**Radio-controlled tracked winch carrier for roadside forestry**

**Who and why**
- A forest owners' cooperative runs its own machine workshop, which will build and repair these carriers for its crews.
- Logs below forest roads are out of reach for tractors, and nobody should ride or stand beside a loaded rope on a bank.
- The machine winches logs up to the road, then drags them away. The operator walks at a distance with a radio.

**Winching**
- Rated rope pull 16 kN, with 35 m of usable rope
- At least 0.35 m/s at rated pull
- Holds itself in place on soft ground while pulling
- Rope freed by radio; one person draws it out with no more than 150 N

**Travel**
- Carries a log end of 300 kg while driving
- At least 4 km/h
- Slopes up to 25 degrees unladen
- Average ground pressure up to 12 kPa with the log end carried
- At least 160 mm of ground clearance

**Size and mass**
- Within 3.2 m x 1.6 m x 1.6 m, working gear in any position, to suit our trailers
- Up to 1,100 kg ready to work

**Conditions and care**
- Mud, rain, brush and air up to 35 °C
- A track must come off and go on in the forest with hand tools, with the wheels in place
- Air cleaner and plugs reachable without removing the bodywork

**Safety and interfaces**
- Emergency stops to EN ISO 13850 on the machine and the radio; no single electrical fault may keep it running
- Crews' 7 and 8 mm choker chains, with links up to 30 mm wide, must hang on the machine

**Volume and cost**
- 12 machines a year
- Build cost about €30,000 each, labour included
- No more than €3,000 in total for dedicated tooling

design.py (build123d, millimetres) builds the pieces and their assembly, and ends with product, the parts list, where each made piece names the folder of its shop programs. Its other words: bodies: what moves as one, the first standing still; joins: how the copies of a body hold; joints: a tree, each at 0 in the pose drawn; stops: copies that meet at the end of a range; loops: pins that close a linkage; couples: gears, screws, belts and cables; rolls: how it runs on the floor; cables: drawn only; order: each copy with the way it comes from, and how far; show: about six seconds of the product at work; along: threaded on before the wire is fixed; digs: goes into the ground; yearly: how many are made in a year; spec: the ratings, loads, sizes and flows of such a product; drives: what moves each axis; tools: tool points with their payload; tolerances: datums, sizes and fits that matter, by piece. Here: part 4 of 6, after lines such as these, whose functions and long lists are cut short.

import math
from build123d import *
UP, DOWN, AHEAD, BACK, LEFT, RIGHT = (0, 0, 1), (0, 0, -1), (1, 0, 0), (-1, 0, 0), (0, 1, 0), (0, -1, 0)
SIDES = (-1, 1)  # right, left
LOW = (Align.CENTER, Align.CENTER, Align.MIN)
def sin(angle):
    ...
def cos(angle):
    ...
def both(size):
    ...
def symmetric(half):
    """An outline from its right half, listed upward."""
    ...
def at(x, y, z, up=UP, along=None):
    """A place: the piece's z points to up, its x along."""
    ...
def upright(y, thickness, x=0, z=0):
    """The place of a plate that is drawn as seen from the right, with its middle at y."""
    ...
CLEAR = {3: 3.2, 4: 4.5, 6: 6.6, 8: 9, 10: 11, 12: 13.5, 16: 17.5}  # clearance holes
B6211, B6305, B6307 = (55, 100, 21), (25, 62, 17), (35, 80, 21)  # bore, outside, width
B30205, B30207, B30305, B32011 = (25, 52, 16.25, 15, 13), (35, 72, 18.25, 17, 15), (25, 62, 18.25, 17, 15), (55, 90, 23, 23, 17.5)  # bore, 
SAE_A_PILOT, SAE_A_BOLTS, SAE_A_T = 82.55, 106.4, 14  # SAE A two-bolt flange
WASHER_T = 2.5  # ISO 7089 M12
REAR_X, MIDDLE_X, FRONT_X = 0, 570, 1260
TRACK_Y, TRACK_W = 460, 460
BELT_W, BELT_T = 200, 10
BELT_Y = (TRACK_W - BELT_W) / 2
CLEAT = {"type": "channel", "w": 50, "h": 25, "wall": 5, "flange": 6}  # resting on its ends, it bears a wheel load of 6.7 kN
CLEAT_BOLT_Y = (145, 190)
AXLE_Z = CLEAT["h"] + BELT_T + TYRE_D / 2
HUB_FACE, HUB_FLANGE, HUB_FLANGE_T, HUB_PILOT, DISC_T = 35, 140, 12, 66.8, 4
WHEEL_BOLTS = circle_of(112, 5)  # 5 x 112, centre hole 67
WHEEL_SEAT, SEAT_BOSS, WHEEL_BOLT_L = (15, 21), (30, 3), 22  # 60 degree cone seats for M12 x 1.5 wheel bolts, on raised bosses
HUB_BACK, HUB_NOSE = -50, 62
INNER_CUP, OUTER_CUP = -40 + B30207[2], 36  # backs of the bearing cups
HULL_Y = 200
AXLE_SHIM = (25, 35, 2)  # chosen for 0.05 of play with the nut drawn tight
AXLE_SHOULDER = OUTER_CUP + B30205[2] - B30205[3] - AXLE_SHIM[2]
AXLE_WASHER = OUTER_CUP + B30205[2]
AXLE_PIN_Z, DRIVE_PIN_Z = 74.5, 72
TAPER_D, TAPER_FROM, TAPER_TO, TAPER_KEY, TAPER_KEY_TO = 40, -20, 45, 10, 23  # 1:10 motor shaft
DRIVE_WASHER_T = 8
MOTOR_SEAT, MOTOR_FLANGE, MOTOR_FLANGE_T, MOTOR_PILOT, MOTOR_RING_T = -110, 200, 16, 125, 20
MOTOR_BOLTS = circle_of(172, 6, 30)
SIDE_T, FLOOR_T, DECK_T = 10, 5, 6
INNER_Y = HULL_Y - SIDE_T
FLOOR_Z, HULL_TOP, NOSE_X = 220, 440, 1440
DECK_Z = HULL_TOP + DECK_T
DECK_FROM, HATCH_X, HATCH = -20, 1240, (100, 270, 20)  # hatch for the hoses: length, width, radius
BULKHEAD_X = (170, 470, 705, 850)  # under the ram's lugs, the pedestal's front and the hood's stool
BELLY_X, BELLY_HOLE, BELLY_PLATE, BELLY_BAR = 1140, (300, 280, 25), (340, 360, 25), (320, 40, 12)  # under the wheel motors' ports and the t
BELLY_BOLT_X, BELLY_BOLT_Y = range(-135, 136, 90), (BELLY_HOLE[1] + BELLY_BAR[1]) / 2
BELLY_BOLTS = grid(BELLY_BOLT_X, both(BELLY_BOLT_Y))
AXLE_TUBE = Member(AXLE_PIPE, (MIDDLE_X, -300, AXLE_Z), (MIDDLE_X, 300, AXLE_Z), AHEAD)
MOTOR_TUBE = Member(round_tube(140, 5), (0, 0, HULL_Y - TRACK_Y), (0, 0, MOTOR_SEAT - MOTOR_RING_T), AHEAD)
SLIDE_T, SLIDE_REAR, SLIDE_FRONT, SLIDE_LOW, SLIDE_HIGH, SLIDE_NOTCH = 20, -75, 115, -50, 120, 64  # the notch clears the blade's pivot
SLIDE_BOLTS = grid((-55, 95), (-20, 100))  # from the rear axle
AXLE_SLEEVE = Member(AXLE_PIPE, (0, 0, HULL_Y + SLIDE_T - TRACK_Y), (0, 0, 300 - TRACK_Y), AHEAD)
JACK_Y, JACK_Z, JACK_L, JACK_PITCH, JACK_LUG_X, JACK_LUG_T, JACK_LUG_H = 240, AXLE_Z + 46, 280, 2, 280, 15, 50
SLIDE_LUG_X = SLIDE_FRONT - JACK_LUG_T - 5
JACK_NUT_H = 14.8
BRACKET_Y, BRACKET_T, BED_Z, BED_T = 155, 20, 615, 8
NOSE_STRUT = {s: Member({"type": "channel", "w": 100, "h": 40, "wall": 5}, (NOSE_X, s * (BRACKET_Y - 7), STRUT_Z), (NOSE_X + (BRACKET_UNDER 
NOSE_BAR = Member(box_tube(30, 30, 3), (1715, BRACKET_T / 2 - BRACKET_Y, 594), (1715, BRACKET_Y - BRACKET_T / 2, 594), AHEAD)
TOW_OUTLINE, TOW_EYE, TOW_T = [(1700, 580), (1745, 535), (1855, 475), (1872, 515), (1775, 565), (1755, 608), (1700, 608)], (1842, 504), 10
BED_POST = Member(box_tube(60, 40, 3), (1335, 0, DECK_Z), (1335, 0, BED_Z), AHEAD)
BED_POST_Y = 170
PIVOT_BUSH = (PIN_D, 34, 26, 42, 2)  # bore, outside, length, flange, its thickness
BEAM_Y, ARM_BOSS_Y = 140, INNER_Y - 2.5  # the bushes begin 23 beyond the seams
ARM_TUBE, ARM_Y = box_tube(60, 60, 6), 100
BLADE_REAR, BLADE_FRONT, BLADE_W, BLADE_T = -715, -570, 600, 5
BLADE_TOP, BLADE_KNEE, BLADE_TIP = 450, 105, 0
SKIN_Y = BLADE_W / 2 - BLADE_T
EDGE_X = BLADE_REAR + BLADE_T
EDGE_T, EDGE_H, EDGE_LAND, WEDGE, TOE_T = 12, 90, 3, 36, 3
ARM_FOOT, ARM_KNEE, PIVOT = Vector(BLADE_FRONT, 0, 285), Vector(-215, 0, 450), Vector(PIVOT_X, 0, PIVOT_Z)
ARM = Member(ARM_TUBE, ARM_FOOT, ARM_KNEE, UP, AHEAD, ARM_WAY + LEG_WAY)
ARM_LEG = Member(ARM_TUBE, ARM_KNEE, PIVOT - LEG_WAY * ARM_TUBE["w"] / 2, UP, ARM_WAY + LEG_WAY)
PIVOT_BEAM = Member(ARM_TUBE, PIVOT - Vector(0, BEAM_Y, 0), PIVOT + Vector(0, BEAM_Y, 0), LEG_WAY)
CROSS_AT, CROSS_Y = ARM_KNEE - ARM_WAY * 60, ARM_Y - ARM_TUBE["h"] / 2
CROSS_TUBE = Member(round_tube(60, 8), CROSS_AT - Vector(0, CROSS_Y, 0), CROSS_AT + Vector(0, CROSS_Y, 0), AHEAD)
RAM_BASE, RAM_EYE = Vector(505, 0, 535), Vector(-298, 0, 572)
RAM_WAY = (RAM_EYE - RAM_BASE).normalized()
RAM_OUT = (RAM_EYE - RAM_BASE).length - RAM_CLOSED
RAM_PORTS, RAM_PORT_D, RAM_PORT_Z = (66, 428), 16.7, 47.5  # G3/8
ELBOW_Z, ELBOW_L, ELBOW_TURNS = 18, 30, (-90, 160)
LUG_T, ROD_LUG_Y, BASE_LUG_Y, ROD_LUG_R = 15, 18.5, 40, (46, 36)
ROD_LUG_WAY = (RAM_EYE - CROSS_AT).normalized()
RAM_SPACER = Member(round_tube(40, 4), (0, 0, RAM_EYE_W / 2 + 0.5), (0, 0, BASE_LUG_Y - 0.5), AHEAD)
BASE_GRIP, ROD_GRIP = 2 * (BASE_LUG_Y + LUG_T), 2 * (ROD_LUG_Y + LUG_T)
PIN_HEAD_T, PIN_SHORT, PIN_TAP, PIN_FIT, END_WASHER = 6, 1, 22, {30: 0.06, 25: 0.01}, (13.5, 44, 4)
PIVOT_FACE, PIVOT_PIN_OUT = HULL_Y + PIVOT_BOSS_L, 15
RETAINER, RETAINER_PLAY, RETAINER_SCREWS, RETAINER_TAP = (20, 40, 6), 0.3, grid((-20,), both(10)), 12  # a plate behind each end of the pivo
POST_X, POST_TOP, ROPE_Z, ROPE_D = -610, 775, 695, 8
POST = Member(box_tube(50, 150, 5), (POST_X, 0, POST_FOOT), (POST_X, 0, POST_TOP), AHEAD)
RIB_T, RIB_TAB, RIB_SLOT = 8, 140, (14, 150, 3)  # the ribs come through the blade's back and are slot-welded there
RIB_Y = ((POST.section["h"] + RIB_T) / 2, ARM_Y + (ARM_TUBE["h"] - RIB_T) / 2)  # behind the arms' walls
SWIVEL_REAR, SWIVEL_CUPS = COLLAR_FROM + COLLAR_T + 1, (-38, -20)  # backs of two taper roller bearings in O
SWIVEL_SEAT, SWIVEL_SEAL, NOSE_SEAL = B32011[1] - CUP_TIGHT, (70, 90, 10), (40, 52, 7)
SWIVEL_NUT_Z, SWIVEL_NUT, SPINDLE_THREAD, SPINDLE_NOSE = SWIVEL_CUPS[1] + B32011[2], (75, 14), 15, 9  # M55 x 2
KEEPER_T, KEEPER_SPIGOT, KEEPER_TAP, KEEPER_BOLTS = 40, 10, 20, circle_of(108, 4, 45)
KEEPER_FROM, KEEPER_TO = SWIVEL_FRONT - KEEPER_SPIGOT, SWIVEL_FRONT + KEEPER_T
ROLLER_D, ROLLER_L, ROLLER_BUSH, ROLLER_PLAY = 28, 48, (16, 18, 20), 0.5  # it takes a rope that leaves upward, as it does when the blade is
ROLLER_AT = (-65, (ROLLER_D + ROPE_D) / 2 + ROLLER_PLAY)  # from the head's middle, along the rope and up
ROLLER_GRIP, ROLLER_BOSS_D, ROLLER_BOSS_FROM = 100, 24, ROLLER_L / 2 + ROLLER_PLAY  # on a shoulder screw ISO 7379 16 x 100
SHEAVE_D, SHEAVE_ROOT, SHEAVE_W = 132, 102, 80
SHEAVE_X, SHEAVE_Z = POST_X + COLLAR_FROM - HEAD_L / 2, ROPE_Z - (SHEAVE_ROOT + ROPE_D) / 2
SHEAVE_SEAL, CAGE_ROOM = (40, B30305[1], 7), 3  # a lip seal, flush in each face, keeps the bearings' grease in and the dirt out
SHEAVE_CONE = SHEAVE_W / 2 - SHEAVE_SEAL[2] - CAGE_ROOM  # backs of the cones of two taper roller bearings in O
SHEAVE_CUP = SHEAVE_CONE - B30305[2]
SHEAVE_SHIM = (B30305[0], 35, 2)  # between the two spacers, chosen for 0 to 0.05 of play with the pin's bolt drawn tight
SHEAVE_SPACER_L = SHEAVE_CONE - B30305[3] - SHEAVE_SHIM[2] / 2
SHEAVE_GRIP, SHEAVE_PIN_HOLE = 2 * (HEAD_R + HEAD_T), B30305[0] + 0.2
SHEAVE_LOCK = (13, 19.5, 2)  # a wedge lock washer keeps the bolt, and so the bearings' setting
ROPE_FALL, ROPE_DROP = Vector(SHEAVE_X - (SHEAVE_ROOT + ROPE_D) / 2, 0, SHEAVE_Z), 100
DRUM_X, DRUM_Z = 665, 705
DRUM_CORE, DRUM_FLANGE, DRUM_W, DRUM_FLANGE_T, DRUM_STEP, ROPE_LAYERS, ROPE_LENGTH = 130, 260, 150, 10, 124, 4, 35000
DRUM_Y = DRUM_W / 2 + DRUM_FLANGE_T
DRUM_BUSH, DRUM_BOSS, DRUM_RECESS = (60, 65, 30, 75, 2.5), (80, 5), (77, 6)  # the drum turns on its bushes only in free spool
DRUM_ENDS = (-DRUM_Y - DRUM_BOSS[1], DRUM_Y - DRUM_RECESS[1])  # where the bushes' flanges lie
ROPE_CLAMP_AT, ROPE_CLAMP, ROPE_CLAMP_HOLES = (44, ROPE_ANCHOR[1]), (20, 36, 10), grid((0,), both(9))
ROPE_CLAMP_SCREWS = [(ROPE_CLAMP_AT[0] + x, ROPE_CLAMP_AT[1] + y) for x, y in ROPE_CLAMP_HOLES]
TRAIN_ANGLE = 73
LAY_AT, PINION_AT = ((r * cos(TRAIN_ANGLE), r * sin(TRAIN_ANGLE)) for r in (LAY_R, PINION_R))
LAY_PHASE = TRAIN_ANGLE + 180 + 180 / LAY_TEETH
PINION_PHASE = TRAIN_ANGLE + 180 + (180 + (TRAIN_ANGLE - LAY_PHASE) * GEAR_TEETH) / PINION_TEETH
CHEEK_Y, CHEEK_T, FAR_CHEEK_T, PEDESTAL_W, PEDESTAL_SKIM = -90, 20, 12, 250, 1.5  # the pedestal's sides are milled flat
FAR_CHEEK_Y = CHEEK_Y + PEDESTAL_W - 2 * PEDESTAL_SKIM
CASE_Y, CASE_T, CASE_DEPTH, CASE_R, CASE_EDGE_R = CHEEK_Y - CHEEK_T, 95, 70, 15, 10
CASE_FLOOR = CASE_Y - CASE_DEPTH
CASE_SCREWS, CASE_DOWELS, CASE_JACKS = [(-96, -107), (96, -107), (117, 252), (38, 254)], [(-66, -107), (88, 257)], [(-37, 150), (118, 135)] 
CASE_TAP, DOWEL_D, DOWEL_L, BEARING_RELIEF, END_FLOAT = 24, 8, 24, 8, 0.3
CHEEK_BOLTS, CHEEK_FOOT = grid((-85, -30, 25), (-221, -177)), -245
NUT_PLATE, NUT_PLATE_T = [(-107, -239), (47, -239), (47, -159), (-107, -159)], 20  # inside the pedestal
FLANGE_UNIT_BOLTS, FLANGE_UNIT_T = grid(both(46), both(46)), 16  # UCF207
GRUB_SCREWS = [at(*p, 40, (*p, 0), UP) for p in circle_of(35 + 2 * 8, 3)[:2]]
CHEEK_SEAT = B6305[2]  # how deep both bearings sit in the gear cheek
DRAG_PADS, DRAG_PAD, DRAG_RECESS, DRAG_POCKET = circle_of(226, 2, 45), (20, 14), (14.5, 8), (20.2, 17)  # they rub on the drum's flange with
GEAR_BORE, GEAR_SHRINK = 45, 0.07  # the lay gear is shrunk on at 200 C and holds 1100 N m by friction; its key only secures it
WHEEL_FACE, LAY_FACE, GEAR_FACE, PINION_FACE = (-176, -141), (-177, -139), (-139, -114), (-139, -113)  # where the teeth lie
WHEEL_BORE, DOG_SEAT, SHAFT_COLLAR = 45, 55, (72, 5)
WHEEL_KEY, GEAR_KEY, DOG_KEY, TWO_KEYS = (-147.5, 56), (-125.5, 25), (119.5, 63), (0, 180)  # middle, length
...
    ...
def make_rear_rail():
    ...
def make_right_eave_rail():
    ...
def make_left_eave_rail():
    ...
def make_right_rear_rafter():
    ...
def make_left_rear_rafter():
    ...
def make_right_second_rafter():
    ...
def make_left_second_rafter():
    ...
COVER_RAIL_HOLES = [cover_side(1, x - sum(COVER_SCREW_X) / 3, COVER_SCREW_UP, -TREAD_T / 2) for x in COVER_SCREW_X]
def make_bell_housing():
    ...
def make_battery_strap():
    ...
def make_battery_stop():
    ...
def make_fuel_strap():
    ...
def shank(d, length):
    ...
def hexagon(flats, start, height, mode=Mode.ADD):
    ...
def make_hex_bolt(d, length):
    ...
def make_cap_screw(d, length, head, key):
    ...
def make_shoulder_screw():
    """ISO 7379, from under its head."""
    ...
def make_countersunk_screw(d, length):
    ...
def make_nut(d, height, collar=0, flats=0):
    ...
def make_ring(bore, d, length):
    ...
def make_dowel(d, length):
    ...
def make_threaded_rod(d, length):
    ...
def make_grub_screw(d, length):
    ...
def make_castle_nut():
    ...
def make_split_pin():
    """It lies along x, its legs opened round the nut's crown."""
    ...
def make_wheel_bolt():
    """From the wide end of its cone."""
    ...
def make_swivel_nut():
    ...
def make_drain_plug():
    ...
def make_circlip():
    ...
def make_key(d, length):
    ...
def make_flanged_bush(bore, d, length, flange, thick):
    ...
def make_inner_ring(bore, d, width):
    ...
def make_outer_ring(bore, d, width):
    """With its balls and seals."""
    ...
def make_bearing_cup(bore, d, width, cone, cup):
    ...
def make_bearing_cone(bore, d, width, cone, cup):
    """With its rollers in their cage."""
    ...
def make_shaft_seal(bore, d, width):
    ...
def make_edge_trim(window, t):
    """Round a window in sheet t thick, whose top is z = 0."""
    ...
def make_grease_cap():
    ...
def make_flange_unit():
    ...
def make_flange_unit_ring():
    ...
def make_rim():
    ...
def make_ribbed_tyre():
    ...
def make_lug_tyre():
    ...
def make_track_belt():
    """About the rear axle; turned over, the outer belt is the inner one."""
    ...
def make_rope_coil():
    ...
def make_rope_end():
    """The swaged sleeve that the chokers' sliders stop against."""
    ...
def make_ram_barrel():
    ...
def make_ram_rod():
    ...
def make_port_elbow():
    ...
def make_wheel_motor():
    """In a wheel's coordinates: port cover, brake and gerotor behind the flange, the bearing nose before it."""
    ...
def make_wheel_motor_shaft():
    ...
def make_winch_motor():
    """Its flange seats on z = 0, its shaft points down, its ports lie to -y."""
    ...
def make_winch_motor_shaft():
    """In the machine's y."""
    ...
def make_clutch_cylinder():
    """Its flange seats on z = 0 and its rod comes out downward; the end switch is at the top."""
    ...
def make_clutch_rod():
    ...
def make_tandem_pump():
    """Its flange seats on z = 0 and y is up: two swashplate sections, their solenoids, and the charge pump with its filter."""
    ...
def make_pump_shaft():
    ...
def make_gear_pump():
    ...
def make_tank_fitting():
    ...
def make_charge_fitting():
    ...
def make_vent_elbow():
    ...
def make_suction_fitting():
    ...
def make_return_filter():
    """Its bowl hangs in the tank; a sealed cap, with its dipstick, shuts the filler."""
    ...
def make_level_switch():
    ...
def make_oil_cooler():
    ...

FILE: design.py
# ---------------------------------------------------------------- bought: engine and its fittings; z runs ahead along the crankshaft, y is up, x is left


def make_engine():
    with BuildPart() as engine:
        block(both(98), (-ENGINE_FOOT + 4, 100), (0, 225), 45)
        rod(190, (0, 0, 0), UP, 20)
        rod(ENGINE_PILOT, (0, 0, 0), DOWN, 5)
        for x, _ in ENGINE_MOUNTS[::2]:
            block(both(148), (-ENGINE_FOOT, FOOT_LUG_T - ENGINE_FOOT), [x - ENGINE_X + d for d in both(22)])
        for s in SIDES:
            with Locations(at(0, 0, 115, (s * sin(45), cos(45), 0), UP)):
                Cylinder(48, 225, align=LOW)
                with Locations(*[(0, 0, z) for z in range(110, 200, 12)]):
                    Box(135, 125, 4)  # fins
                with Locations((0, 0, 218)):
                    Box(110, 85, 36)  # rocker cover
        rod(70, (128, -45, 85), UP, 138)  # starter
        rod(70, (-90, -50, 115), BACK, 70)  # oil filter
        bores(CLEAR[10], [at(y, FOOT_LUG_T - ENGINE_FOOT, x - ENGINE_X, LEFT) for x, y in ENGINE_MOUNTS], FOOT_LUG_T)
        bores(10, [at(*p, 0, DOWN) for p in BELL_BOLTS], 19)
        revolve(half_section([(20.05, -5), (20.05, 59.9), (60.05, 59.9), (60.05, 170.1)]), Axis.Z, mode=Mode.SUBTRACT)
    return engine.part


def make_crankshaft():
    with BuildPart() as shaft:
        revolve(half_section([(ENGINE_SHAFT / 2, -ENGINE_SHAFT_L), (ENGINE_SHAFT / 2, -12), (20, -12), (20, 60), (60, 60), (60, 170)]), Axis.Z)
        block((0, ENGINE_SHAFT / 2 + ENGINE_KEY[1]), both(ENGINE_KEY[0] / 2), (2 - ENGINE_SHAFT_L, -24))
    return shaft.part


def make_fan_shroud():
    with BuildPart() as shroud:
        extrude(Plane.XY.offset(225) * outline(symmetric([(140, -125, 70), (200, 130, 50), (110, 225, 40)])), 85, UP)
        revolve(half_section([(105, 310), (95, 335, 8)]), Axis.Z)
        block(both(105), (225, 295), (60, 300), 25)  # air cleaner
        block((100, 135), (235, 285), (GOVERNOR_PLUG[2], 200), 4)  # governor and choke control
        block((140, FUEL_INLET[0] + 8), [FUEL_INLET[1] + y for y in both(10)], (FUEL_INLET[2], 255), 3)  # fuel filter's union
    return shroud.part


def make_silencer():
    x, y, outlet = SILENCER_Y, EXHAUST.Z - CRANK_Z, EXHAUST.X - ENGINE_X
    with BuildPart() as silencer:
        revolve(Pos(x, y) * half_section([(SILENCER_D / 2, 60, 12), (SILENCER_D / 2, 325, 12)]), Axis((x, y, 0), UP))
        rod(STUB_D, (x, y, outlet), BACK, STUB_L)
        bores(8, [(STUB_SCREW_Y, y, outlet + STUB_D / 2)], 14)
        with BuildLine() as manifold:
            FilletPolyline((x, y + 15, 70), (x, y + 15, 20), (-140, y + 60, 20), (140, y + 60, 20), (140, y + 60, 47.5), radius=22)
        sweep(Plane(manifold.line @ 0, z_dir=DOWN) * stock_face({"type": "round", "d": 32}), manifold.line)
        rod(28, (-125, y + 60, 20), UP, 27.5)
    return silencer.part


def jaws(count):
    """The room of a coupling's jaws."""
    return [outline([(r * cos(a + turn), r * sin(a + turn)) for r, turn in ((19, -14.5), (32, -14.5), (33, 0), (32, 14.5), (19, 14.5))]).face() for a in range(0, 360, 360 // count)]


def make_coupling_hub(bore, key, rise):
    with BuildPart() as hub:
        Cylinder(COUPLING_D / 2, COUPLING_HUB, align=LOW)
        extrude([Pos(0, 0, COUPLING_HUB) * jaw for jaw in jaws(4)], SPIDER_T - 2, UP)
        Cylinder(bore / 2, COUPLING_HUB, align=LOW, mode=Mode.SUBTRACT)
        block((0, bore / 2 + rise + 0.2), both(key / 2), (0, COUPLING_HUB), mode=Mode.SUBTRACT)
        bores(8, [HUB_TAP], COUPLING_D / 2)
    return hub.part


def make_coupling_spider():
    with BuildPart() as spider:
        Cylinder(31.5, SPIDER_T, align=LOW)
        Cylinder(12, SPIDER_T, align=LOW, mode=Mode.SUBTRACT)
        extrude(jaws(8), SPIDER_T, UP, mode=Mode.SUBTRACT)
    return spider.part


def make_rubber_mount():
    with BuildPart() as mount:
        shank(10, 28)
        Cylinder(25, MOUNT_H, align=LOW)
        bores(10, [(0, 0, MOUNT_H)], 12)
    return mount.part


def make_strap_pad():
    """As it is cut, from its face on the strap."""
    with BuildPart() as pad:
        Box(*STRAP_PAD, align=LOW)
    return pad.part


def make_fuel_tank():
    with BuildPart() as tank:
        block(both(STORE_L / 2), both(STORE_W / 2), (0, FUEL_H), 20)
        fillet(tank.edges().group_by(Axis.Z)[-1], 6)
        rod(44, (*FUEL_CAP, FUEL_H), UP, 15)
        rod(58, (*FUEL_CAP, FUEL_H + 15), UP, 24)  # the cap stands above the guard
        rod(20, (STORE_L / 2 - 1, *FUEL_COCK[1:]), AHEAD, 20)
        rod(8, FUEL_COCK, DOWN, FUEL_COCK_TAIL)
        rod(6, FUEL_COCK, LEFT, 30)  # the cock's lever
    return tank.part


# ---------------------------------------------------------------- bought: electrics


def make_battery():
    with BuildPart() as battery:
        block(both(STORE_L / 2), both(STORE_W / 2), (0, BATTERY_H), 6)
        fillet(battery.edges().group_by(Axis.Z)[-1], 4)
        for x, y in BATTERY_POSTS:
            rod(18, (x, y, BATTERY_H), UP, POST_H)
            block((x - 14, x + 14), (y - 11, y + 11), (BATTERY_H + 5, BATTERY_H + POST_H - 1), 4)
        bores(8, [(*BATTERY_POSTS[0], BATTERY_H + POST_H)], 15)
    return battery.part


def make_main_fuse():
    """It lies on the plus terminal; the cable's lug points back."""
    with BuildPart() as fuse:
        block(both(11), both(11), (0, FUSE_H), 3)
        rod(11, (0, 0, FUSE_H / 2), BACK, 30)
        bores(CLEAR[8], [(0, 0, FUSE_H)], FUSE_H)
    return fuse.part


def make_earth_lug():
    """Its barrel points along x."""
    (width, t), (d, start, end) = EARTH_LUG, EARTH_BARREL
    with BuildPart() as lug:
        with BuildSketch():
            add(belt_face((0, 0), width / 2, (start, 0), d / 2 - 1))
            circles(8.4, [(0, 0)])
        extrude(amount=t)
        rod(d, (start, 0, d / 2 + 0.5), AHEAD, end - start)
    return lug.part


def make_receiver():
    length, width, height = RECEIVER
    with BuildPart() as receiver:
        block(both(length / 2), both(width / 2), (0, height), 6)
        fillet(receiver.edges().group_by(Axis.Z)[-1], 3)
        rod(18, (0, 0, 0), DOWN, 25)
        bores(6, [at(*p, 0, DOWN) for p in RECEIVER_SCREWS], 12)
    return receiver.part


def make_control_box():
    x, y, height = BOX[0] / 2, BOX[1] / 2, BOX[2]
    with BuildPart() as box:
        block(both(x), both(y), (0, height), 6)
        block(both(x - BOX_WALL), both(y - BOX_WALL), (BOX_WALL + 3, height), 3, Mode.SUBTRACT)
        for p in BOX_LID_SCREWS:
            rod(11, (*p, 0), UP, height)
        for p in BOX_SCREWS:
            rod(14, (*p, 0), UP, 10)
        for bx, by in BOARD_SCREWS:
            rod(7, (bx, by + BOARD_Y, 0), UP, BOARD_Z)
        bores(4, [(*p, height) for p in BOX_LID_SCREWS], 14)
        bores(3, [(bx, by + BOARD_Y, BOARD_Z) for bx, by in BOARD_SCREWS], 7)
        bores(6, [at(*p, 0, DOWN) for p in BOX_SCREWS], 8.5)
        bores(16, [at(*p, 0, DOWN) for p in SOCKETS], BOX_WALL + 3)
    return box.part


def make_box_lid():
    with BuildPart() as lid:
        block(both(BOX[0] / 2), both(BOX[1] / 2), (0, BOX_LID_T), 6)
        bores(CLEAR[4], [(*p, BOX_LID_T) for p in BOX_LID_SCREWS], BOX_LID_T)
    return lid.part


def make_box_socket():
    with BuildPart() as socket:
        shank(16, SOCKET_TAIL)
        hexagon(20, 0, SOCKET_FLANGE)
        bores(12, [(0, 0, SOCKET_FLANGE)], 9)
    return socket.part


def make_box_plug():
    with BuildPart() as plug:
        shank(12, 8)
        revolve(half_section(PLUG_OUTSIDE), Axis.Z)
    return plug.part


def make_pump_socket():
    with BuildPart() as socket:
        shank(16, SOCKET_TAIL)
        hexagon(20, 0, SOCKET_FLANGE)
        rod(PUMP_SOCKET_D, (0, 0, SOCKET_FLANGE), UP, PUMP_SOCKET_L)
    return socket.part


def make_pump_plug():
    with BuildPart() as plug:
        revolve(half_section(PLUG_OUTSIDE), Axis.Z)
        rod(PUMP_SOCKET_D, (0, 0, 0), UP, PUMP_SOCKET_L + 1, Mode.SUBTRACT)
    return plug.part


def make_stop_button():
    with BuildPart() as button:
        revolve(half_section([(10.5, -47), (10.5, -13), (11, -13), (11, 0), (14.75, 0), (14.75, 11), (9, 11), (9, 20), (20, 20), (20, 39, 9)]), Axis.Z)
    return button.part

def make_isolator():
    with BuildPart() as switch:
        block(both(ISOLATOR_FLANGE / 2), both(ISOLATOR_FLANGE / 2), (0, ISOLATOR_FLANGE_T), 8)
        revolve(half_section([(ISOLATOR_D / 2, -ISOLATOR_DEEP, 3), (ISOLATOR_D / 2, 16, 4)]), Axis.Z)
        block(both(26), both(6), (16, 38), 4)
        for x in both(ISOLATOR_STUD[0]):
            rod(10, (x, 0, -ISOLATOR_DEEP), DOWN, ISOLATOR_STUD[1])
        bores(CLEAR[4], [(*p, ISOLATOR_FLANGE_T) for p in ISOLATOR_SCREWS], ISOLATOR_FLANGE_T)
    return switch.part


def make_fuse_holder():
    with BuildPart() as holder:
        revolve(half_section([(10.5, -45), (10.5, -13), (11, -13), (11, 0), (14, 0), (14, 4), (12, 4), (12, 22, 3)]), Axis.Z)
    return holder.part


# ---------------------------------------------------------------- where things stand


def wheel(x, s):
    return at(x, s * TRACK_Y, AXLE_Z, (0, s, 0))


def winch_shaft(centre, phase):
    """A place whose z is the machine's y, with a tooth and the key at phase."""
    return at(DRUM_X + centre[0], 0, DRUM_Z + centre[1], LEFT, (cos(phase), 0, sin(phase)))


def facing(place, z, way=UP, points=((0, 0),)):
    """Places at the height z of another, that look up or down its axis."""
    return [place * at(*p, z, way) for p in points]


def each(places, z, way=UP, points=((0, 0),)):
    return [p for place in places for p in facing(place, z, way, points)]


def skirt_place(s):
    along, normal = Vector(cos(SILL_FALL), 0, -sin(SILL_FALL)), Vector(sin(SILL_FALL), 0, cos(SILL_FALL))
    up = along.cross(Vector(0, -s * sin(SKIRT_LEAN), 0) - normal * cos(SKIRT_LEAN))
    return at(*(Vector(HOOD_REAR, s * POST_Y, SILL_Z) - (normal * sin(SKIRT_LEAN) + up) * SKIRT_T / 2), up, along)


def tangents(points):
    return [((b - a).normalized() + (c - b).normalized()).normalized() for a, b, c in zip(points, points[1:], points[2:])]


def sleeve_places(arc):
    points = [Vector(p) for p in arc]
    return [at(*(p - way * SLEEVE[2] / 2), way) for p, way in zip(points[1:3], tangents(points))]


def panel_fixing(x, y, z, out):
    """On the outside of the hood's frame; its y points away from the bar that the tab stands on."""
    away = Vector(DOWN if z == TAB_TOP else UP if out == AHEAD else (sin(SILL_FALL), 0, cos(SILL_FALL)))
    return at(x, y, z, out, away.cross(Vector(out)))


def copies(piece, places):
    return [place * piece for place in places]


FREE_WHEELS = [wheel(x, s) for s in SIDES for x in (REAR_X, MIDDLE_X)]
DRIVE_WHEELS = [wheel(FRONT_X, s) for s in SIDES]
MOTORS = [place * Rot(0, 0, 90 + 90 * s) for s, place in zip(SIDES, DRIVE_WHEELS)]
BELLY, SUMP = at(BELLY_X, 0, FLOOR_Z, DOWN), at(SUMP_X, 0, HULL_TOP, DOWN)
SUMP_COVER = SUMP * Pos(0, 0, SUMP_FRAME_T + GASKET_T)
SLIDE_BOLT_PLACES = [at(REAR_X + x, s * INNER_Y, AXLE_Z + z, (0, -s, 0)) for s in SIDES for x, z in SLIDE_BOLTS]
ON_TRACKS = [(s, frame) for s in SIDES for frame in CLEAT_FRAMES]
INNER_BEARINGS, OUTER_BEARINGS = each(FREE_WHEELS, INNER_CUP, DOWN), each(FREE_WHEELS, OUTER_CUP)
PIVOT_AXIS, BASE_AXIS, ROD_AXIS, SHEAVE_AXIS = (at(*p, LEFT) for p in (PIVOT, RAM_BASE, RAM_EYE, (SHEAVE_X, 0, SHEAVE_Z)))
PIVOT_ENDS = [at(*PIVOT, (0, s, 0)) for s in SIDES]
ROLLER_AXIS = at(SHEAVE_X + ROLLER_AT[0], 0, ROPE_Z + ROLLER_AT[1], LEFT)
ROLLER_ENDS = [at(*ROLLER_AXIS.position, (0, s, 0)) for s in SIDES]
PIN_ENDS = [axis * Pos(0, 0, grip / 2) for axis, grip in ((BASE_AXIS, BASE_GRIP), (ROD_AXIS, ROD_GRIP), (SHEAVE_AXIS, SHEAVE_GRIP))]
RAM = at(*RAM_BASE, (RAM_WAY.Z, 0, -RAM_WAY.X), RAM_WAY)
ELBOWS = [RAM * Location((x, 0, RAM_PORT_Z), turn) for x, turn in zip(RAM_PORTS, ELBOW_TURNS)]
SWIVEL = at(POST_X, 0, ROPE_Z, AHEAD)
SWIVEL_BEARINGS = [SWIVEL * at(0, 0, z, way) for z, way in zip(SWIVEL_CUPS, (DOWN, UP))]
SHEAVE_ENDS = [at(*SHEAVE_AXIS.position, (0, s, 0)) for s in SIDES]
SHEAVE_BEARINGS = each(SHEAVE_ENDS, SHEAVE_CUP)
DRUM, LAY, PINION = winch_shaft((0, 0), TRAIN_ANGLE), winch_shaft(LAY_AT, LAY_PHASE), winch_shaft(PINION_AT, PINION_PHASE)
WINCH_MOTOR = winch_shaft(PINION_AT, TRAIN_ANGLE - 90) * Pos(0, 0, CHEEK_Y)
CHEEK, FAR_CHEEK = (at(DRUM_X, y, DRUM_Z, RIGHT) for y in (CHEEK_Y, FAR_CHEEK_Y + FAR_CHEEK_T))
FLANGE_UNIT = FAR_CHEEK * at(0, 0, 0, DOWN)
LAY_BEARINGS = [LAY * Pos(0, 0, y) for y in (CASE_Y, CASE_FLOOR - B6305[2])]
CHEEK_BEARING, DRAGS = DRUM * Pos(0, 0, CASE_Y + CHEEK_SEAT - B6211[2]), facing(CHEEK, CHEEK_Y + DRUM_Y, UP, DRAG_PADS)
FORK, CLUTCH = at(DRUM_X, FORK_Y, DRUM_Z, LEFT), FAR_CHEEK * at(FORK_ARM, 0, 0, DOWN)
CRANK = at(ENGINE_X, 0, CRANK_Z, AHEAD)
PUMP = CRANK * Pos(0, 0, -BELL_L)
ENGINE_HUB, PUMP_HUB = CRANK * at(0, 0, COUPLING_HUB - ENGINE_SHAFT_L, DOWN), PUMP * Location((0, 0, PUMP_SHAFT_L - COUPLING_HUB), 45)
HUB_SCREWS = [hub * HUB_TAP * Pos(0, 0, (d - COUPLING_D) / 2 + key[1] + HUB_SCREW_L) for hub, d, key in ((ENGINE_HUB, ENGINE_SHAFT, ENGINE_KEY), (PUMP_HUB, PUMP_SHAFT, PUMP_KEY))]
HOOD_EARTH = at(HOOD_MIDDLE - TAB_T / 2, BAR + TAB_ROOT - HOOD_Y, HOOD_EARTH_Z, BACK, LEFT)  # on a tab at the right middle post
EARTHS = [CRANK * at(*BELL_EARTH, -BELL_FLANGE_T, DOWN, BACK), *[at(*p, BED_Z + BED_T, UP, RIGHT) for p in BED_EARTHS], HOOD_EARTH]
GEAR_PUMP = PUMP * Pos(0, 0, -PUMP_L)
MOUNTS = [*[Pos(x, y, BED_Z + BED_T) for x, y in ENGINE_MOUNTS], Pos(PUMP_MOUNT_X, PUMP_MOUNT_Y, LID_Z + MOUNT_BOSS.length)]
FUEL_TANK, BATTERY = Pos(*FUEL_AT, FUEL_Z), Pos(*BATTERY_AT, LID_Z)
COOLER, LEVEL_SWITCH = Pos(*COOLER_AT, BED_Z + BED_T), Pos(*LEVEL_AT, LID_Z)
CASE_DRAIN, VENT, CHARGE = at(*CASE_DRAIN_AT, LID_Z, UP, LEFT), Pos(*VENT_AT, LID_Z), Pos(*CHARGE_AT, LID_Z)
MAIN_FUSE, MINUS = (BATTERY * Pos(*p, BATTERY_H + POST_H) for p in BATTERY_POSTS)
PANEL_FIXINGS = [panel_fixing(x, HOOD_Y, z, LEFT) for x, z in BATTERY_SCREWS + COOLER_SCREWS] + [panel_fixing(HOOD_FRONT, s * y, z, AHEAD) for s in SIDES for y, z in FRONT_SCREWS]
TAIL_RING = HEAT_SHIELD * Pos(*EXHAUST_AT, HEAT_DEEP)
HOOD_SIDES = [upright(s * (HOOD_Y + MESH_T / 2), MESH_T) for s in SIDES]
LEANING_SIDES = [at(0, s * HOOD_Y, WAIST_Z, (0, -cos(LEAN), -s * sin(LEAN))) * Pos(0, 0, -MESH_T * (s > 0)) for s in SIDES]
SWITCH_PANEL = LEANING_SIDES[1] * Pos(0, 0, MESH_T - SWITCH_T)
SIDE_STOP, ISOLATOR, *FUSES = facing(SWITCH_PANEL, 0, DOWN, (SIDE_STOP_AT, ISOLATOR_AT, *FUSES_AT))
STOP_CUPS = [at(HOOD_FRONT + MESH_T, s * STOP_AT[0], STOP_AT[1], AHEAD) for s in SIDES]
STOP_BUTTONS = [*each(STOP_CUPS, STOP_CUP[1]), SIDE_STOP]
STAY_MESHES = [STAY[s].place * at(-BAR / 2 - MESH_T * (s > 0), 0, 0, (s, 0, 0), UP) for s in SIDES]
GUARDS = [at(0, 0, GUARD_Z, (0, 0, s)) for s in SIDES]
RIVET_NUTS = [*[at(HOOP_X[0], s * HOOD_Y, GUARD_Z + z, (0, s, 0)) for s in SIDES for z in GUARD_BOLT_Z], *[at(HOOD_REAR, y, z, BACK) for y, z in SHELF_BOLTS]]
COVER = ROOF_TOP * Pos(COVER_FROM, 0, 0)
COVER_RAILS = [COVER * at(sum(COVER_SCREW_X) / 3, 0, 0, UP, (s, 0, 0)) for s in SIDES]
RAIL_NUTS = each([rail * hole for rail in COVER_RAILS for hole in COVER_RAIL_HOLES], -COVER_RAIL_T, DOWN)
ON_RECEIVER, ON_ACCUMULATOR, ON_BOX, BREATHER = (Pos(*p, SHELF_Z) for p in (RECEIVER_AT, ACCUMULATOR_AT, BOX_AT, BREATHER_AT))
ON_BOARD = ON_BOX * Pos(0, BOARD_Y, BOARD_Z)
SLEEVE = (21, 36, 44)  # bore, outside, length of the yellow hose guards
UPPER_ARC = [(x, -45, z) for x, z in ((875, 1362), (821, 1331), (783, 1296), (712, 1211), (672, 1134), (662, 1046))]
LOWER_ARC = [(x, 0, z) for x, z in ((865, 1306), (794, 1263), (756, 1227), (700, 1150), (666, 1043))]

if __name__ == "__main__":
    assembly = Compound(children=[
        upright(0, 0) * make_floor(),  # Floor-1
        *copies(make_side_plate(), [upright(s * (HULL_Y - SIDE_T / 2), SIDE_T) for s in SIDES]),  # Side plate
        *copies(make_bulkhead(), [at(x, 0, 0, AHEAD) for x in BULKHEAD_X]),  # Bulkhead
        Pos(0, 0, HULL_TOP) * make_deck(),  # Deck-1
        Pos(HATCH_X, 0, DECK_Z) * make_edge_trim(HATCH, DECK_T),  # Deck trim-1
        *copies(make_belly_bar(), [Pos(BELLY_X, y, FLOOR_Z + FLOOR_T) for y in both(BELLY_BOLT_Y)]),  # Belly bar
        BELLY * make_belly_plate(),  # Belly plate-1
        *copies(make_hex_bolt(10, 25), facing(BELLY, FLOOR_T, UP, BELLY_BOLTS)),  # Belly bolt
        AXLE_TUBE.place * make_axle_tube(),  # Axle tube-1
        *copies(make_motor_tube(), [place * MOTOR_TUBE.place for place in DRIVE_WHEELS]),  # Motor tube
        *copies(make_motor_ring(), each(DRIVE_WHEELS, MOTOR_SEAT - MOTOR_RING_T)),  # Motor ring
        *copies(make_pivot_boss(), PIVOT_ENDS),  # Pivot boss
        *copies(make_jack_lug(), [at(JACK_LUG_X, s * JACK_Y, JACK_Z, AHEAD, (0, s, 0)) for s in SIDES]),  # Jack lug
        *copies(make_front_bracket(), [upright(s * BRACKET_Y, BRACKET_T) for s in SIDES]),  # Front bracket
        NOSE_STRUT[-1].place * make_right_nose_strut(),  # Right nose strut-1
        NOSE_STRUT[1].place * make_left_nose_strut(),  # Left nose strut-1
        NOSE_BAR.place * make_nose_bar(),  # Nose bar-1
        *copies(make_tow_lug(), [upright(s * (BRACKET_Y + (BRACKET_T + TOW_T) / 2), TOW_T) for s in SIDES]),  # Tow lug
        *copies(make_bed_post(), [Pos(0, s * BED_POST_Y) * BED_POST.place for s in SIDES]),  # Bed post
        Pos(0, 0, BED_Z) * make_engine_bed(),  # Engine bed-1
        PEDESTAL.place * make_pedestal(),  # Pedestal-1
        *copies(make_nut_plate(), [upright(PEDESTAL.place.position.Y + s * ((PEDESTAL.section["w"] - NUT_PLATE_T) / 2 - PEDESTAL.section["wall"]), NUT_PLATE_T, DRUM_X, DRUM_Z) for s in SIDES]),  # Nut plate
        STOOL.place * make_hood_stool(),  # Hood stool-1
        at(SHIELD_X, 0, 0, AHEAD) * make_shield(),  # Shield-1
        at(SHIELD_FRONT + SHIELD_RIM_W / 2, 0, 0, AHEAD) * make_shield_rim(),  # Shield rim-1
        *copies(make_rope_stay(), [Pos(ROPE_BAR_X, 0, z) for z in ROPE_STAY_Z]),  # Rope stay
        *copies(make_rope_bar(), [Pos(0, s * ROPE_BAR_Y) * ROPE_BAR.place for s in SIDES]),  # Rope bar
        *copies(make_base_lug(), [upright(s * (BASE_LUG_Y + LUG_T / 2), LUG_T) for s in SIDES]),  # Base lug
        *copies(make_tank_wall(), [at(TANK_X, 0, DECK_Z, UP, (s, 0, 0)) for s in SIDES]),  # Tank wall
        upright(0, TANK_T, TANK_FROM + TANK_T, DECK_Z) * make_tank_baffle(),  # Tank baffle-1
        Pos(0, 0, TANK_TOP) * make_tank_lid(),  # Tank lid-1
        Pos(PUMP_MOUNT_X, PUMP_MOUNT_Y, LID_Z) * make_mount_boss(),  # Mount boss-1
        *copies(make_battery_stop(), [BATTERY * upright(s * ((STORE_W + BATTERY_STOP[2]) / 2 + STRAP_PLAY), BATTERY_STOP[2]) for s in SIDES]),  # Battery stop
        SUMP * make_sump_frame(),  # Sump frame-1
        SUMP * Pos(0, 0, SUMP_FRAME_T) * make_sump_gasket(),  # Sump gasket-1
        SUMP_COVER * make_sump_cover(),  # Sump cover-1
        *copies(make_hex_bolt(8, 25), facing(SUMP_COVER, SUMP_COVER_T, UP, SUMP_SCREWS)),  # Sump bolt
        SUMP_COVER * Pos(0, 0, SUMP_COVER_T) * make_ring(*PLUG_SEAL),  # Drain seal-1
        SUMP_COVER * Pos(0, 0, SUMP_COVER_T + PLUG_SEAL[2]) * make_drain_plug(),  # Drain plug-1

        *copies(make_tension_slide(), [upright(s * (HULL_Y + SLIDE_T / 2), SLIDE_T, REAR_X, AXLE_Z) for s in SIDES]),  # Tension slide
        *copies(make_axle_sleeve(), [wheel(REAR_X, s) * AXLE_SLEEVE.place for s in SIDES]),  # Axle sleeve
        *copies(make_slide_lug(), [at(REAR_X + SLIDE_LUG_X, s * JACK_Y, JACK_Z, AHEAD, (0, s, 0)) for s in SIDES]),  # Slide lug
        *copies(make_threaded_rod(16, JACK_L), [at(REAR_X + SLIDE_LUG_X + JACK_L, s * JACK_Y, JACK_Z, AHEAD) for s in SIDES]),  # Jack rod
        *copies(make_nut(16, JACK_NUT_H), [at(x, s * JACK_Y, JACK_Z, way) for s in SIDES for x, way in ((JACK_LUG_X, BACK), (JACK_LUG_X + JACK_LUG_T, AHEAD))]),  # Jack nut
        *copies(make_ring(13, 24, WASHER_T), SLIDE_BOLT_PLACES),  # Slide washer
        *copies(make_hex_bolt(12, 30), each(SLIDE_BOLT_PLACES, WASHER_T)),  # Slide bolt
        *copies(make_stub_axle(), FREE_WHEELS),  # Stub axle
        *copies(make_free_hub(), FREE_WHEELS),  # Free hub
        *copies(make_bearing_cup(*B30207), INNER_BEARINGS),  # Inner cup
        *copies(make_bearing_cone(*B30207), INNER_BEARINGS),  # Inner cone
        *copies(make_bearing_cup(*B30205), OUTER_BEARINGS),  # Outer cup
        *copies(make_bearing_cone(*B30205), OUTER_BEARINGS),  # Outer cone
        *copies(make_shaft_seal(50, 72, 8), each(FREE_WHEELS, HUB_BACK)),  # Hub seal
        *copies(make_ring(21, 37, 3), each(FREE_WHEELS, AXLE_WASHER)),  # Axle washer
        *copies(make_ring(*AXLE_SHIM), each(FREE_WHEELS, AXLE_SHOULDER)),  # Axle shim
        *copies(make_castle_nut(), each(FREE_WHEELS, AXLE_WASHER + 3) + each(DRIVE_WHEELS, TAPER_TO + DRIVE_WASHER_T)),  # Axle nut
        *copies(make_split_pin(), each(FREE_WHEELS, AXLE_PIN_Z) + each(DRIVE_WHEELS, DRIVE_PIN_Z)),  # Split pin
        *copies(make_grease_cap(), each(FREE_WHEELS, HUB_NOSE)),  # Grease cap
        *copies(make_wheel_motor(), MOTORS),  # Wheel motor
        *copies(make_wheel_motor_shaft(), DRIVE_WHEELS),  # Wheel motor shaft
        *copies(make_hex_bolt(12, 35), each(DRIVE_WHEELS, MOTOR_SEAT + MOTOR_FLANGE_T, UP, MOTOR_BOLTS)),  # Wheel motor bolt
        *copies(make_drive_hub(), DRIVE_WHEELS),  # Drive hub
        *copies(make_ring(21, 44, DRIVE_WASHER_T), each(DRIVE_WHEELS, TAPER_TO)),  # Drive washer
        *copies(make_rim(), FREE_WHEELS),  # Free rim
        *copies(make_rim(), DRIVE_WHEELS),  # Drive rim
        *copies(make_ribbed_tyre(), FREE_WHEELS),  # Ribbed tyre
        *copies(make_lug_tyre(), DRIVE_WHEELS),  # Lug tyre
        *copies(make_wheel_bolt(), each(FREE_WHEELS + DRIVE_WHEELS, HUB_FACE + DISC_T + SEAT_BOSS[1], UP, WHEEL_BOLTS)),  # Wheel bolt
        *copies(make_track_belt(), [at(REAR_X, s * TRACK_Y + k * BELT_Y, AXLE_Z, (0, k, 0)) for s in SIDES for k in SIDES]),  # Track belt
        *copies(make_cleat(), [at(*on_track(s, frame, BELT_T / 2, -TRACK_W / 2), LEFT, frame[1].cross(Vector(LEFT))) for s, frame in ON_TRACKS]),  # Cleat
        *copies(make_guide(), [at(*on_track(s, frame, -BELT_T / 2, 0), frame[1].cross(Vector(0, k, 0)), (0, k, 0)) for k in SIDES for s, frame in ON_TRACKS]),  # Guide
        *copies(make_hex_bolt(8, 25), [at(*on_track(s, frame, BELT_T / 2 + CLEAT["wall"], k * y), frame[1], LEFT) for s, frame in ON_TRACKS for k in SIDES for y in CLEAT_BOLT_Y]),  # Cleat bolt

        upright(0, 0) * make_blade_face(),  # Blade face-1
        upright(0, 0) * make_blade_back(),  # Blade back-1
        at(EDGE_X, 0, BLADE_TIP, AHEAD) * make_blade_edge(),  # Blade edge-1
        *copies(make_blade_end(), [upright(s * (SKIN_Y + BLADE_T / 2), BLADE_T) for s in SIDES]),  # Blade end
        *copies(make_blade_toe(), [upright(s * (SKIN_Y + TOE_T / 2), TOE_T) for s in SIDES]),  # Blade toe
        *copies(make_blade_rib(), [upright(s * y, RIB_T) for y in RIB_Y for s in SIDES]),  # Blade rib
        *copies(make_arm(), [Pos(0, s * ARM_Y) * ARM.place for s in SIDES]),  # Arm
        *copies(make_arm_leg(), [Pos(0, s * ARM_Y) * ARM_LEG.place for s in SIDES]),  # Arm leg
        PIVOT_BEAM.place * make_pivot_beam(),  # Pivot beam-1
        CROSS_TUBE.place * make_cross_tube(),  # Cross tube-1
        *copies(make_arm_boss(), PIVOT_ENDS),  # Arm boss

        *copies(make_flanged_bush(*PIVOT_BUSH), each(PIVOT_ENDS, ARM_BOSS_Y)),  # Pivot bush
        *copies(make_rod_lug(), [at(CROSS_AT.X, s * (ROD_LUG_Y + LUG_T / 2) + LUG_T / 2, CROSS_AT.Z, RIGHT, ROD_LUG_WAY) for s in SIDES]),  # Rod lug
        PIVOT_AXIS * make_pivot_pin(),  # Pivot pin-1
        *copies(make_pin_retainer(), each(PIVOT_ENDS, PIVOT_FACE)),  # Pin retainer
        *copies(make_cap_screw(6, 16, 10, 5), each(PIVOT_ENDS, PIVOT_FACE + RETAINER[2], UP, RETAINER_SCREWS)),  # Retainer screw
        BASE_AXIS * make_base_pin(),  # Base pin-1
        ROD_AXIS * make_rod_pin(),  # Rod pin-1
        *copies(make_ring(*END_WASHER), PIN_ENDS),  # Pin washer
        *copies(make_hex_bolt(12, 20), each(PIN_ENDS[:2], END_WASHER[2]) + each(PIN_ENDS[2:], END_WASHER[2] + SHEAVE_LOCK[2])),  # Pin bolt
        *copies(make_ram_spacer(), [at(*RAM_BASE, (0, s, 0)) * RAM_SPACER.place for s in SIDES]),  # Ram spacer
        RAM * make_ram_barrel(),  # Ram barrel-1
        RAM * Pos(RAM_OUT, 0, 0) * make_ram_rod(),  # Ram rod-1
        *copies(make_port_elbow(), ELBOWS),  # Port elbow
        POST.place * make_fairlead_post(),  # Fairlead post-1
        Pos(POST_X, 0, POST_TOP) * make_post_cap(),  # Post cap-1
        SWIVEL * make_swivel_boss(),  # Swivel boss-1
        *copies(make_bearing_cup(*B32011), SWIVEL_BEARINGS),  # Swivel cup
        *copies(make_bearing_cone(*B32011), SWIVEL_BEARINGS),  # Swivel cone
        SWIVEL * Pos(0, 0, SWIVEL_REAR) * make_shaft_seal(*SWIVEL_SEAL),  # Swivel seal-1
        SWIVEL * Pos(0, 0, SWIVEL_NUT_Z) * make_swivel_nut(),  # Swivel nut-1
        SWIVEL * at(0, 0, KEEPER_FROM + NOSE_SEAL[2], DOWN) * make_shaft_seal(*NOSE_SEAL),  # Nose seal-1
        SWIVEL * make_spindle(),  # Spindle-1
        SWIVEL * make_keeper_ring(),  # Keeper ring-1
        *copies(make_hex_bolt(8, 55), facing(SWIVEL, KEEPER_TO, UP, KEEPER_BOLTS)),  # Keeper bolt
        at(SHEAVE_X, 0, ROPE_Z, AHEAD) * make_fairlead_head(),  # Fairlead head-1
        *copies(make_roller_boss(), ROLLER_ENDS),  # Roller boss
        ROLLER_AXIS * make_cross_roller(),  # Cross roller-1
        *copies(make_ring(*ROLLER_BUSH), each(ROLLER_ENDS, ROLLER_L / 2 - ROLLER_BUSH[2])),  # Roller bush
        ROLLER_ENDS[0] * Pos(0, 0, ROLLER_GRIP / 2) * make_shoulder_screw(),  # Roller screw-1
        ROLLER_ENDS[1] * Pos(0, 0, ROLLER_GRIP / 2) * make_ring(13, 24, WASHER_T),  # Roller washer-1
        ROLLER_ENDS[1] * Pos(0, 0, ROLLER_GRIP / 2 + WASHER_T) * make_nut(12, 10.8, 3.6),  # Roller nut-1
        SHEAVE_AXIS * make_sheave(),  # Sheave-1
        *copies(make_bearing_cone(*B30305), SHEAVE_BEARINGS),  # Sheave inner ring
        *copies(make_bearing_cup(*B30305), SHEAVE_BEARINGS),  # Sheave outer ring
        *copies(make_shaft_seal(*SHEAVE_SEAL), each(SHEAVE_ENDS, SHEAVE_W / 2, DOWN)),  # Sheave seal
        *copies(make_sheave_collar(), each(SHEAVE_ENDS, SHEAVE_CONE)),  # Sheave collar
        SHEAVE_AXIS * Pos(0, 0, -SHEAVE_SHIM[2] / 2) * make_ring(*SHEAVE_SHIM),  # Sheave shim-1
        SHEAVE_AXIS * make_sheave_pin(),  # Sheave pin-1
        *copies(make_sheave_spacer(), each(SHEAVE_ENDS, (SHEAVE_SHIM[2] + SHEAVE_SPACER_L) / 2)),  # Sheave spacer
        PIN_ENDS[2] * Pos(0, 0, END_WASHER[2]) * make_ring(*SHEAVE_LOCK),  # Sheave lock washer-1
        Pos(ROPE_FALL) * Pos(0, 0, -ROPE_DROP) * make_rope_end(),  # Rope end-1

        CHEEK * make_gear_cheek(),  # Gear cheek-1
        CHEEK * Pos(0, 0, CHEEK_T) * make_gear_case(),  # Gear case-1
        DRUM * make_bearing_cap(),  # Bearing cap-1
        *copies(make_dowel(DOWEL_D, DOWEL_L), facing(CHEEK, CHEEK_T - DOWEL_L / 2, UP, CASE_DOWELS)),  # Case dowel
        *copies(make_countersunk_screw(10, 40), facing(CHEEK, 0, DOWN, CASE_SCREWS)),  # Case screw
        *copies(make_drag_pad(), DRAGS),  # Drag pad
        *copies(make_drag_spring(), each(DRAGS, DRAG_PAD[1] - DRAG_RECESS[1])),  # Drag spring
        WINCH_MOTOR * make_winch_motor(),  # Winch motor-1
        PINION * make_winch_motor_shaft(),  # Winch motor shaft-1
        *copies(make_cap_screw(12, 30, 18, 10), facing(WINCH_MOTOR, SAE_A_T, UP, PUMP_BOLTS)),  # Winch motor screw
        PINION * make_motor_pinion(),  # Motor pinion-1
        PINION * at(0, 0, PINION_FACE[0], DOWN) * make_ring(9, 32, 3),  # Pinion washer-1
        PINION * at(0, 0, PINION_FACE[0] - 3, DOWN) * make_hex_bolt(8, 20),  # Pinion screw-1
        LAY * make_lay_shaft(),  # Lay shaft-1
        LAY * make_lay_gear(),  # Lay gear-1
        LAY * key_place(GEAR_BORE, GEAR_KEY[0]) * make_key(GEAR_BORE, GEAR_KEY[1]),  # Gear key-1
        *copies(make_inner_ring(*B6305), LAY_BEARINGS),  # Lay inner ring
        *copies(make_outer_ring(*B6305), LAY_BEARINGS),  # Lay outer ring
        DRUM * make_drum_shaft(),  # Drum shaft-1
        DRUM * make_drum_wheel(),  # Drum wheel-1
        *copies(make_key(WHEEL_BORE, WHEEL_KEY[1]), [DRUM * key_place(WHEEL_BORE, WHEEL_KEY[0], a) for a in TWO_KEYS]),  # Wheel key
        CHEEK_BEARING * make_inner_ring(*B6211),  # Drum inner ring-1
        CHEEK_BEARING * make_outer_ring(*B6211),  # Drum outer ring-1
        DRUM * Pos(0, 0, CASE_FLOOR - B6307[2]) * make_inner_ring(*B6307),  # Main inner ring-1
        DRUM * Pos(0, 0, CASE_FLOOR - B6307[2]) * make_outer_ring(*B6307),  # Main outer ring-1
        DRUM * make_drum_core(),  # Drum core-1
        *copies(make_drum_flange(), [DRUM * Pos(0, 0, y) for y in (-DRUM_Y, DRUM_W / 2)]),  # Drum flange
        DRUM * make_rope_coil(),  # Rope coil-1
        DRUM * Pos(*ROPE_CLAMP_AT, DRUM_Y + ROPE_D) * make_rope_clamp(),  # Rope clamp-1
        *copies(make_cap_screw(6, 25, 10, 5), facing(DRUM, DRUM_Y + ROPE_D + ROPE_CLAMP[2], UP, ROPE_CLAMP_SCREWS)),  # Rope clamp screw
        *copies(make_flanged_bush(*DRUM_BUSH), [DRUM * at(0, 0, y, way) for y, way in zip(DRUM_ENDS, (DOWN, UP))]),  # Drum bush
        *copies(make_key(DOG_SEAT, DOG_KEY[1]), [DRUM * key_place(DOG_SEAT, DOG_KEY[0], a) for a in TWO_KEYS]),  # Dog key
        DRUM * make_dog_sleeve(),  # Dog sleeve-1
        *copies(make_dowel(DOG_PIN_D, DOG_PIN_L), facing(DRUM, DOG_FROM - DOG_PIN_OUT, UP, DOG_PINS)),  # Dog pin
        FORK * make_clutch_fork(),  # Clutch fork-1
        DRUM * Pos(0, 0, DOG_GROOVE[1]) * make_circlip(),  # Drum circlip-1
        CLUTCH * make_clutch_cylinder(),  # Clutch cylinder-1
        CLUTCH * make_clutch_rod(),  # Clutch rod-1
        FORK * Pos(FORK_ARM, 0, FORK_T) * make_nut(12, 6),  # Clutch nut-1
        *copies(make_hex_bolt(8, 25), facing(CLUTCH, CLUTCH_FLANGE_T, UP, CLUTCH_SCREWS)),  # Clutch bolt
        FAR_CHEEK * make_bearing_cheek(),  # Bearing cheek-1
        FLANGE_UNIT * make_flange_unit(),  # Flange unit-1
        FLANGE_UNIT * make_flange_unit_ring(),  # Flange unit ring-1
        *copies(make_grub_screw(8, 8), [FLANGE_UNIT * place for place in GRUB_SCREWS]),  # Grub screw
        *copies(make_hex_bolt(12, 30), facing(FLANGE_UNIT, FLANGE_UNIT_T, UP, FLANGE_UNIT_BOLTS)),  # Flange unit bolt
        *copies(make_hex_bolt(16, 50), facing(CHEEK, CHEEK_T, UP, CHEEK_BOLTS)),  # Gear cheek bolt
        *copies(make_hex_bolt(16, 40), facing(FAR_CHEEK, 0, DOWN, CHEEK_BOLTS)),  # Bearing cheek bolt

        *copies(make_rubber_mount(), MOUNTS),  # Rubber mount
        *copies(make_hex_bolt(10, 20), each(MOUNTS, MOUNT_H + FOOT_LUG_T)),  # Mount bolt
        *copies(make_nut(10, 8.4, 3), each(MOUNTS[:4], -BED_T, DOWN)),  # Mount nut
        CRANK * make_engine(),  # Engine-1
        CRANK * make_crankshaft(),  # Crankshaft-1
        CRANK * make_fan_shroud(),  # Fan shroud-1
        CRANK * make_silencer(),  # Silencer-1
        CRANK * make_bell_housing(),  # Bell housing-1
        *copies(make_hex_bolt(10, 30), facing(CRANK, -BELL_FLANGE_T, DOWN, BELL_BOLTS)),  # Bell bolt
        ENGINE_HUB * make_coupling_hub(ENGINE_SHAFT, *ENGINE_KEY),  # Engine hub-1
        ENGINE_HUB * Pos(0, 0, COUPLING_HUB) * make_coupling_spider(),  # Coupling spider-1
        PUMP_HUB * make_coupling_hub(PUMP_SHAFT, *PUMP_KEY),  # Pump hub-1
        *copies(make_grub_screw(8, HUB_SCREW_L), HUB_SCREWS),  # Hub screw
        *copies(make_earth_lug(), EARTHS),  # Earth lug
        *copies(make_hex_bolt(8, 16), each(EARTHS, EARTH_LUG[1])),  # Earth bolt
        PUMP * make_tandem_pump(),  # Tandem pump-1
        PUMP * Rot(0, 0, 45) * make_pump_shaft(),  # Pump shaft-1
        GEAR_PUMP * make_gear_pump(),  # Gear pump-1
        *copies(make_hex_bolt(10, 30), each((PUMP, GEAR_PUMP), -SAE_A_T, DOWN, PUMP_BOLTS)),  # Pump bolt
        SUCTION * make_suction_fitting(),  # Suction fitting-1
        CHARGE * make_charge_fitting(),  # Charge fitting-1
        CASE_DRAIN * make_tank_fitting(),  # Tank fitting-1
        VENT * make_vent_elbow(),  # Vent elbow-1
        FILTER * make_return_filter(),  # Return filter-1
        *copies(make_hex_bolt(8, 20), [Pos(*p, LID_Z + TANK_FLANGE_T) for p in LID_SCREWS]),  # Tank bolt
        LEVEL_SWITCH * make_level_switch(),  # Level switch-1
        COOLER * make_oil_cooler(),  # Oil cooler-1
        *copies(make_hex_bolt(8, 12), [Pos(*p, BED_Z + BED_T + 3) for p in COOLER_BOLTS]),  # Cooler bolt
        FUEL_TANK * make_fuel_tank(),  # Fuel tank-1
        FUEL_TANK * make_fuel_strap(),  # Fuel strap-1
        BATTERY * make_battery(),  # Battery-1
        BATTERY * make_battery_strap(),  # Battery strap-1
        *copies(make_strap_pad(), [place * at(0, 0, height + STRAP_GAP, DOWN) for place, height in ((BATTERY, BATTERY_H), (FUEL_TANK, FUEL_H))]),  # Strap pad
        MAIN_FUSE * make_main_fuse(),  # Main fuse-1
        MAIN_FUSE * Pos(0, 0, FUSE_H) * make_hex_bolt(8, 25),  # Terminal bolt-1
        *copies(make_hex_bolt(8, 12), [Pos(*p, LID_Z + STRAP_T) for p in BATTERY_BOLTS]),  # Strap bolt
        *copies(make_hex_bolt(8, 16), [Pos(*p, FUEL_Z + STRAP_T) for p in FUEL_BOLTS]),  # Tray bolt
        *copies(make_nut(8, 6.8, 2.4), [at(*p, FUEL_Z - FUEL_TRAY_T, DOWN) for p in FUEL_BOLTS]),  # Tray nut

        *copies(make_rear_post(), [Pos(0, s * POST_Y) * REAR_POST.place * Rot(0, 0, 90 - 90 * s) for s in SIDES]),  # Rear post
        *copies(make_second_post(), [Pos(0, s * POST_Y) * SECOND_POST.place for s in SIDES]),  # Second post
        *copies(make_middle_post(), [Pos(0, s * POST_Y) * MIDDLE_POST.place for s in SIDES]),  # Middle post
        *copies(make_front_post(), [Pos(0, s * POST_Y) * FRONT_POST.place for s in SIDES]),  # Front post
        *copies(make_sill(), [Pos(0, s * POST_Y) * SILL.place for s in SIDES]),  # Sill
        *copies(make_waist_rail(), [Pos(0, s * POST_Y) * WAIST_RAIL.place for s in SIDES]),  # Waist rail
        *copies(make_cross_rail(), [Pos(HOOP_X[2], 0, z) * CROSS_RAIL.place for z in (CHIN_Z, RAIL_Z)]),  # Cross rail
        Pos(HOOP_X[0], 0, RAIL_Z) * CROSS_RAIL.place * make_rear_rail(),  # Rear rail-1
        EAVE_RAIL[-1].place * make_right_eave_rail(),  # Right eave rail-1
        EAVE_RAIL[1].place * make_left_eave_rail(),  # Left eave rail-1
        RAFTER[-1][0].place * make_right_rear_rafter(),  # Right rear rafter-1
        RAFTER[1][0].place * make_left_rear_rafter(),  # Left rear rafter-1
        RAFTER[-1][3].place * make_right_second_rafter(),  # Right second rafter-1
        RAFTER[1][3].place * make_left_second_rafter(),  # Left second rafter-1
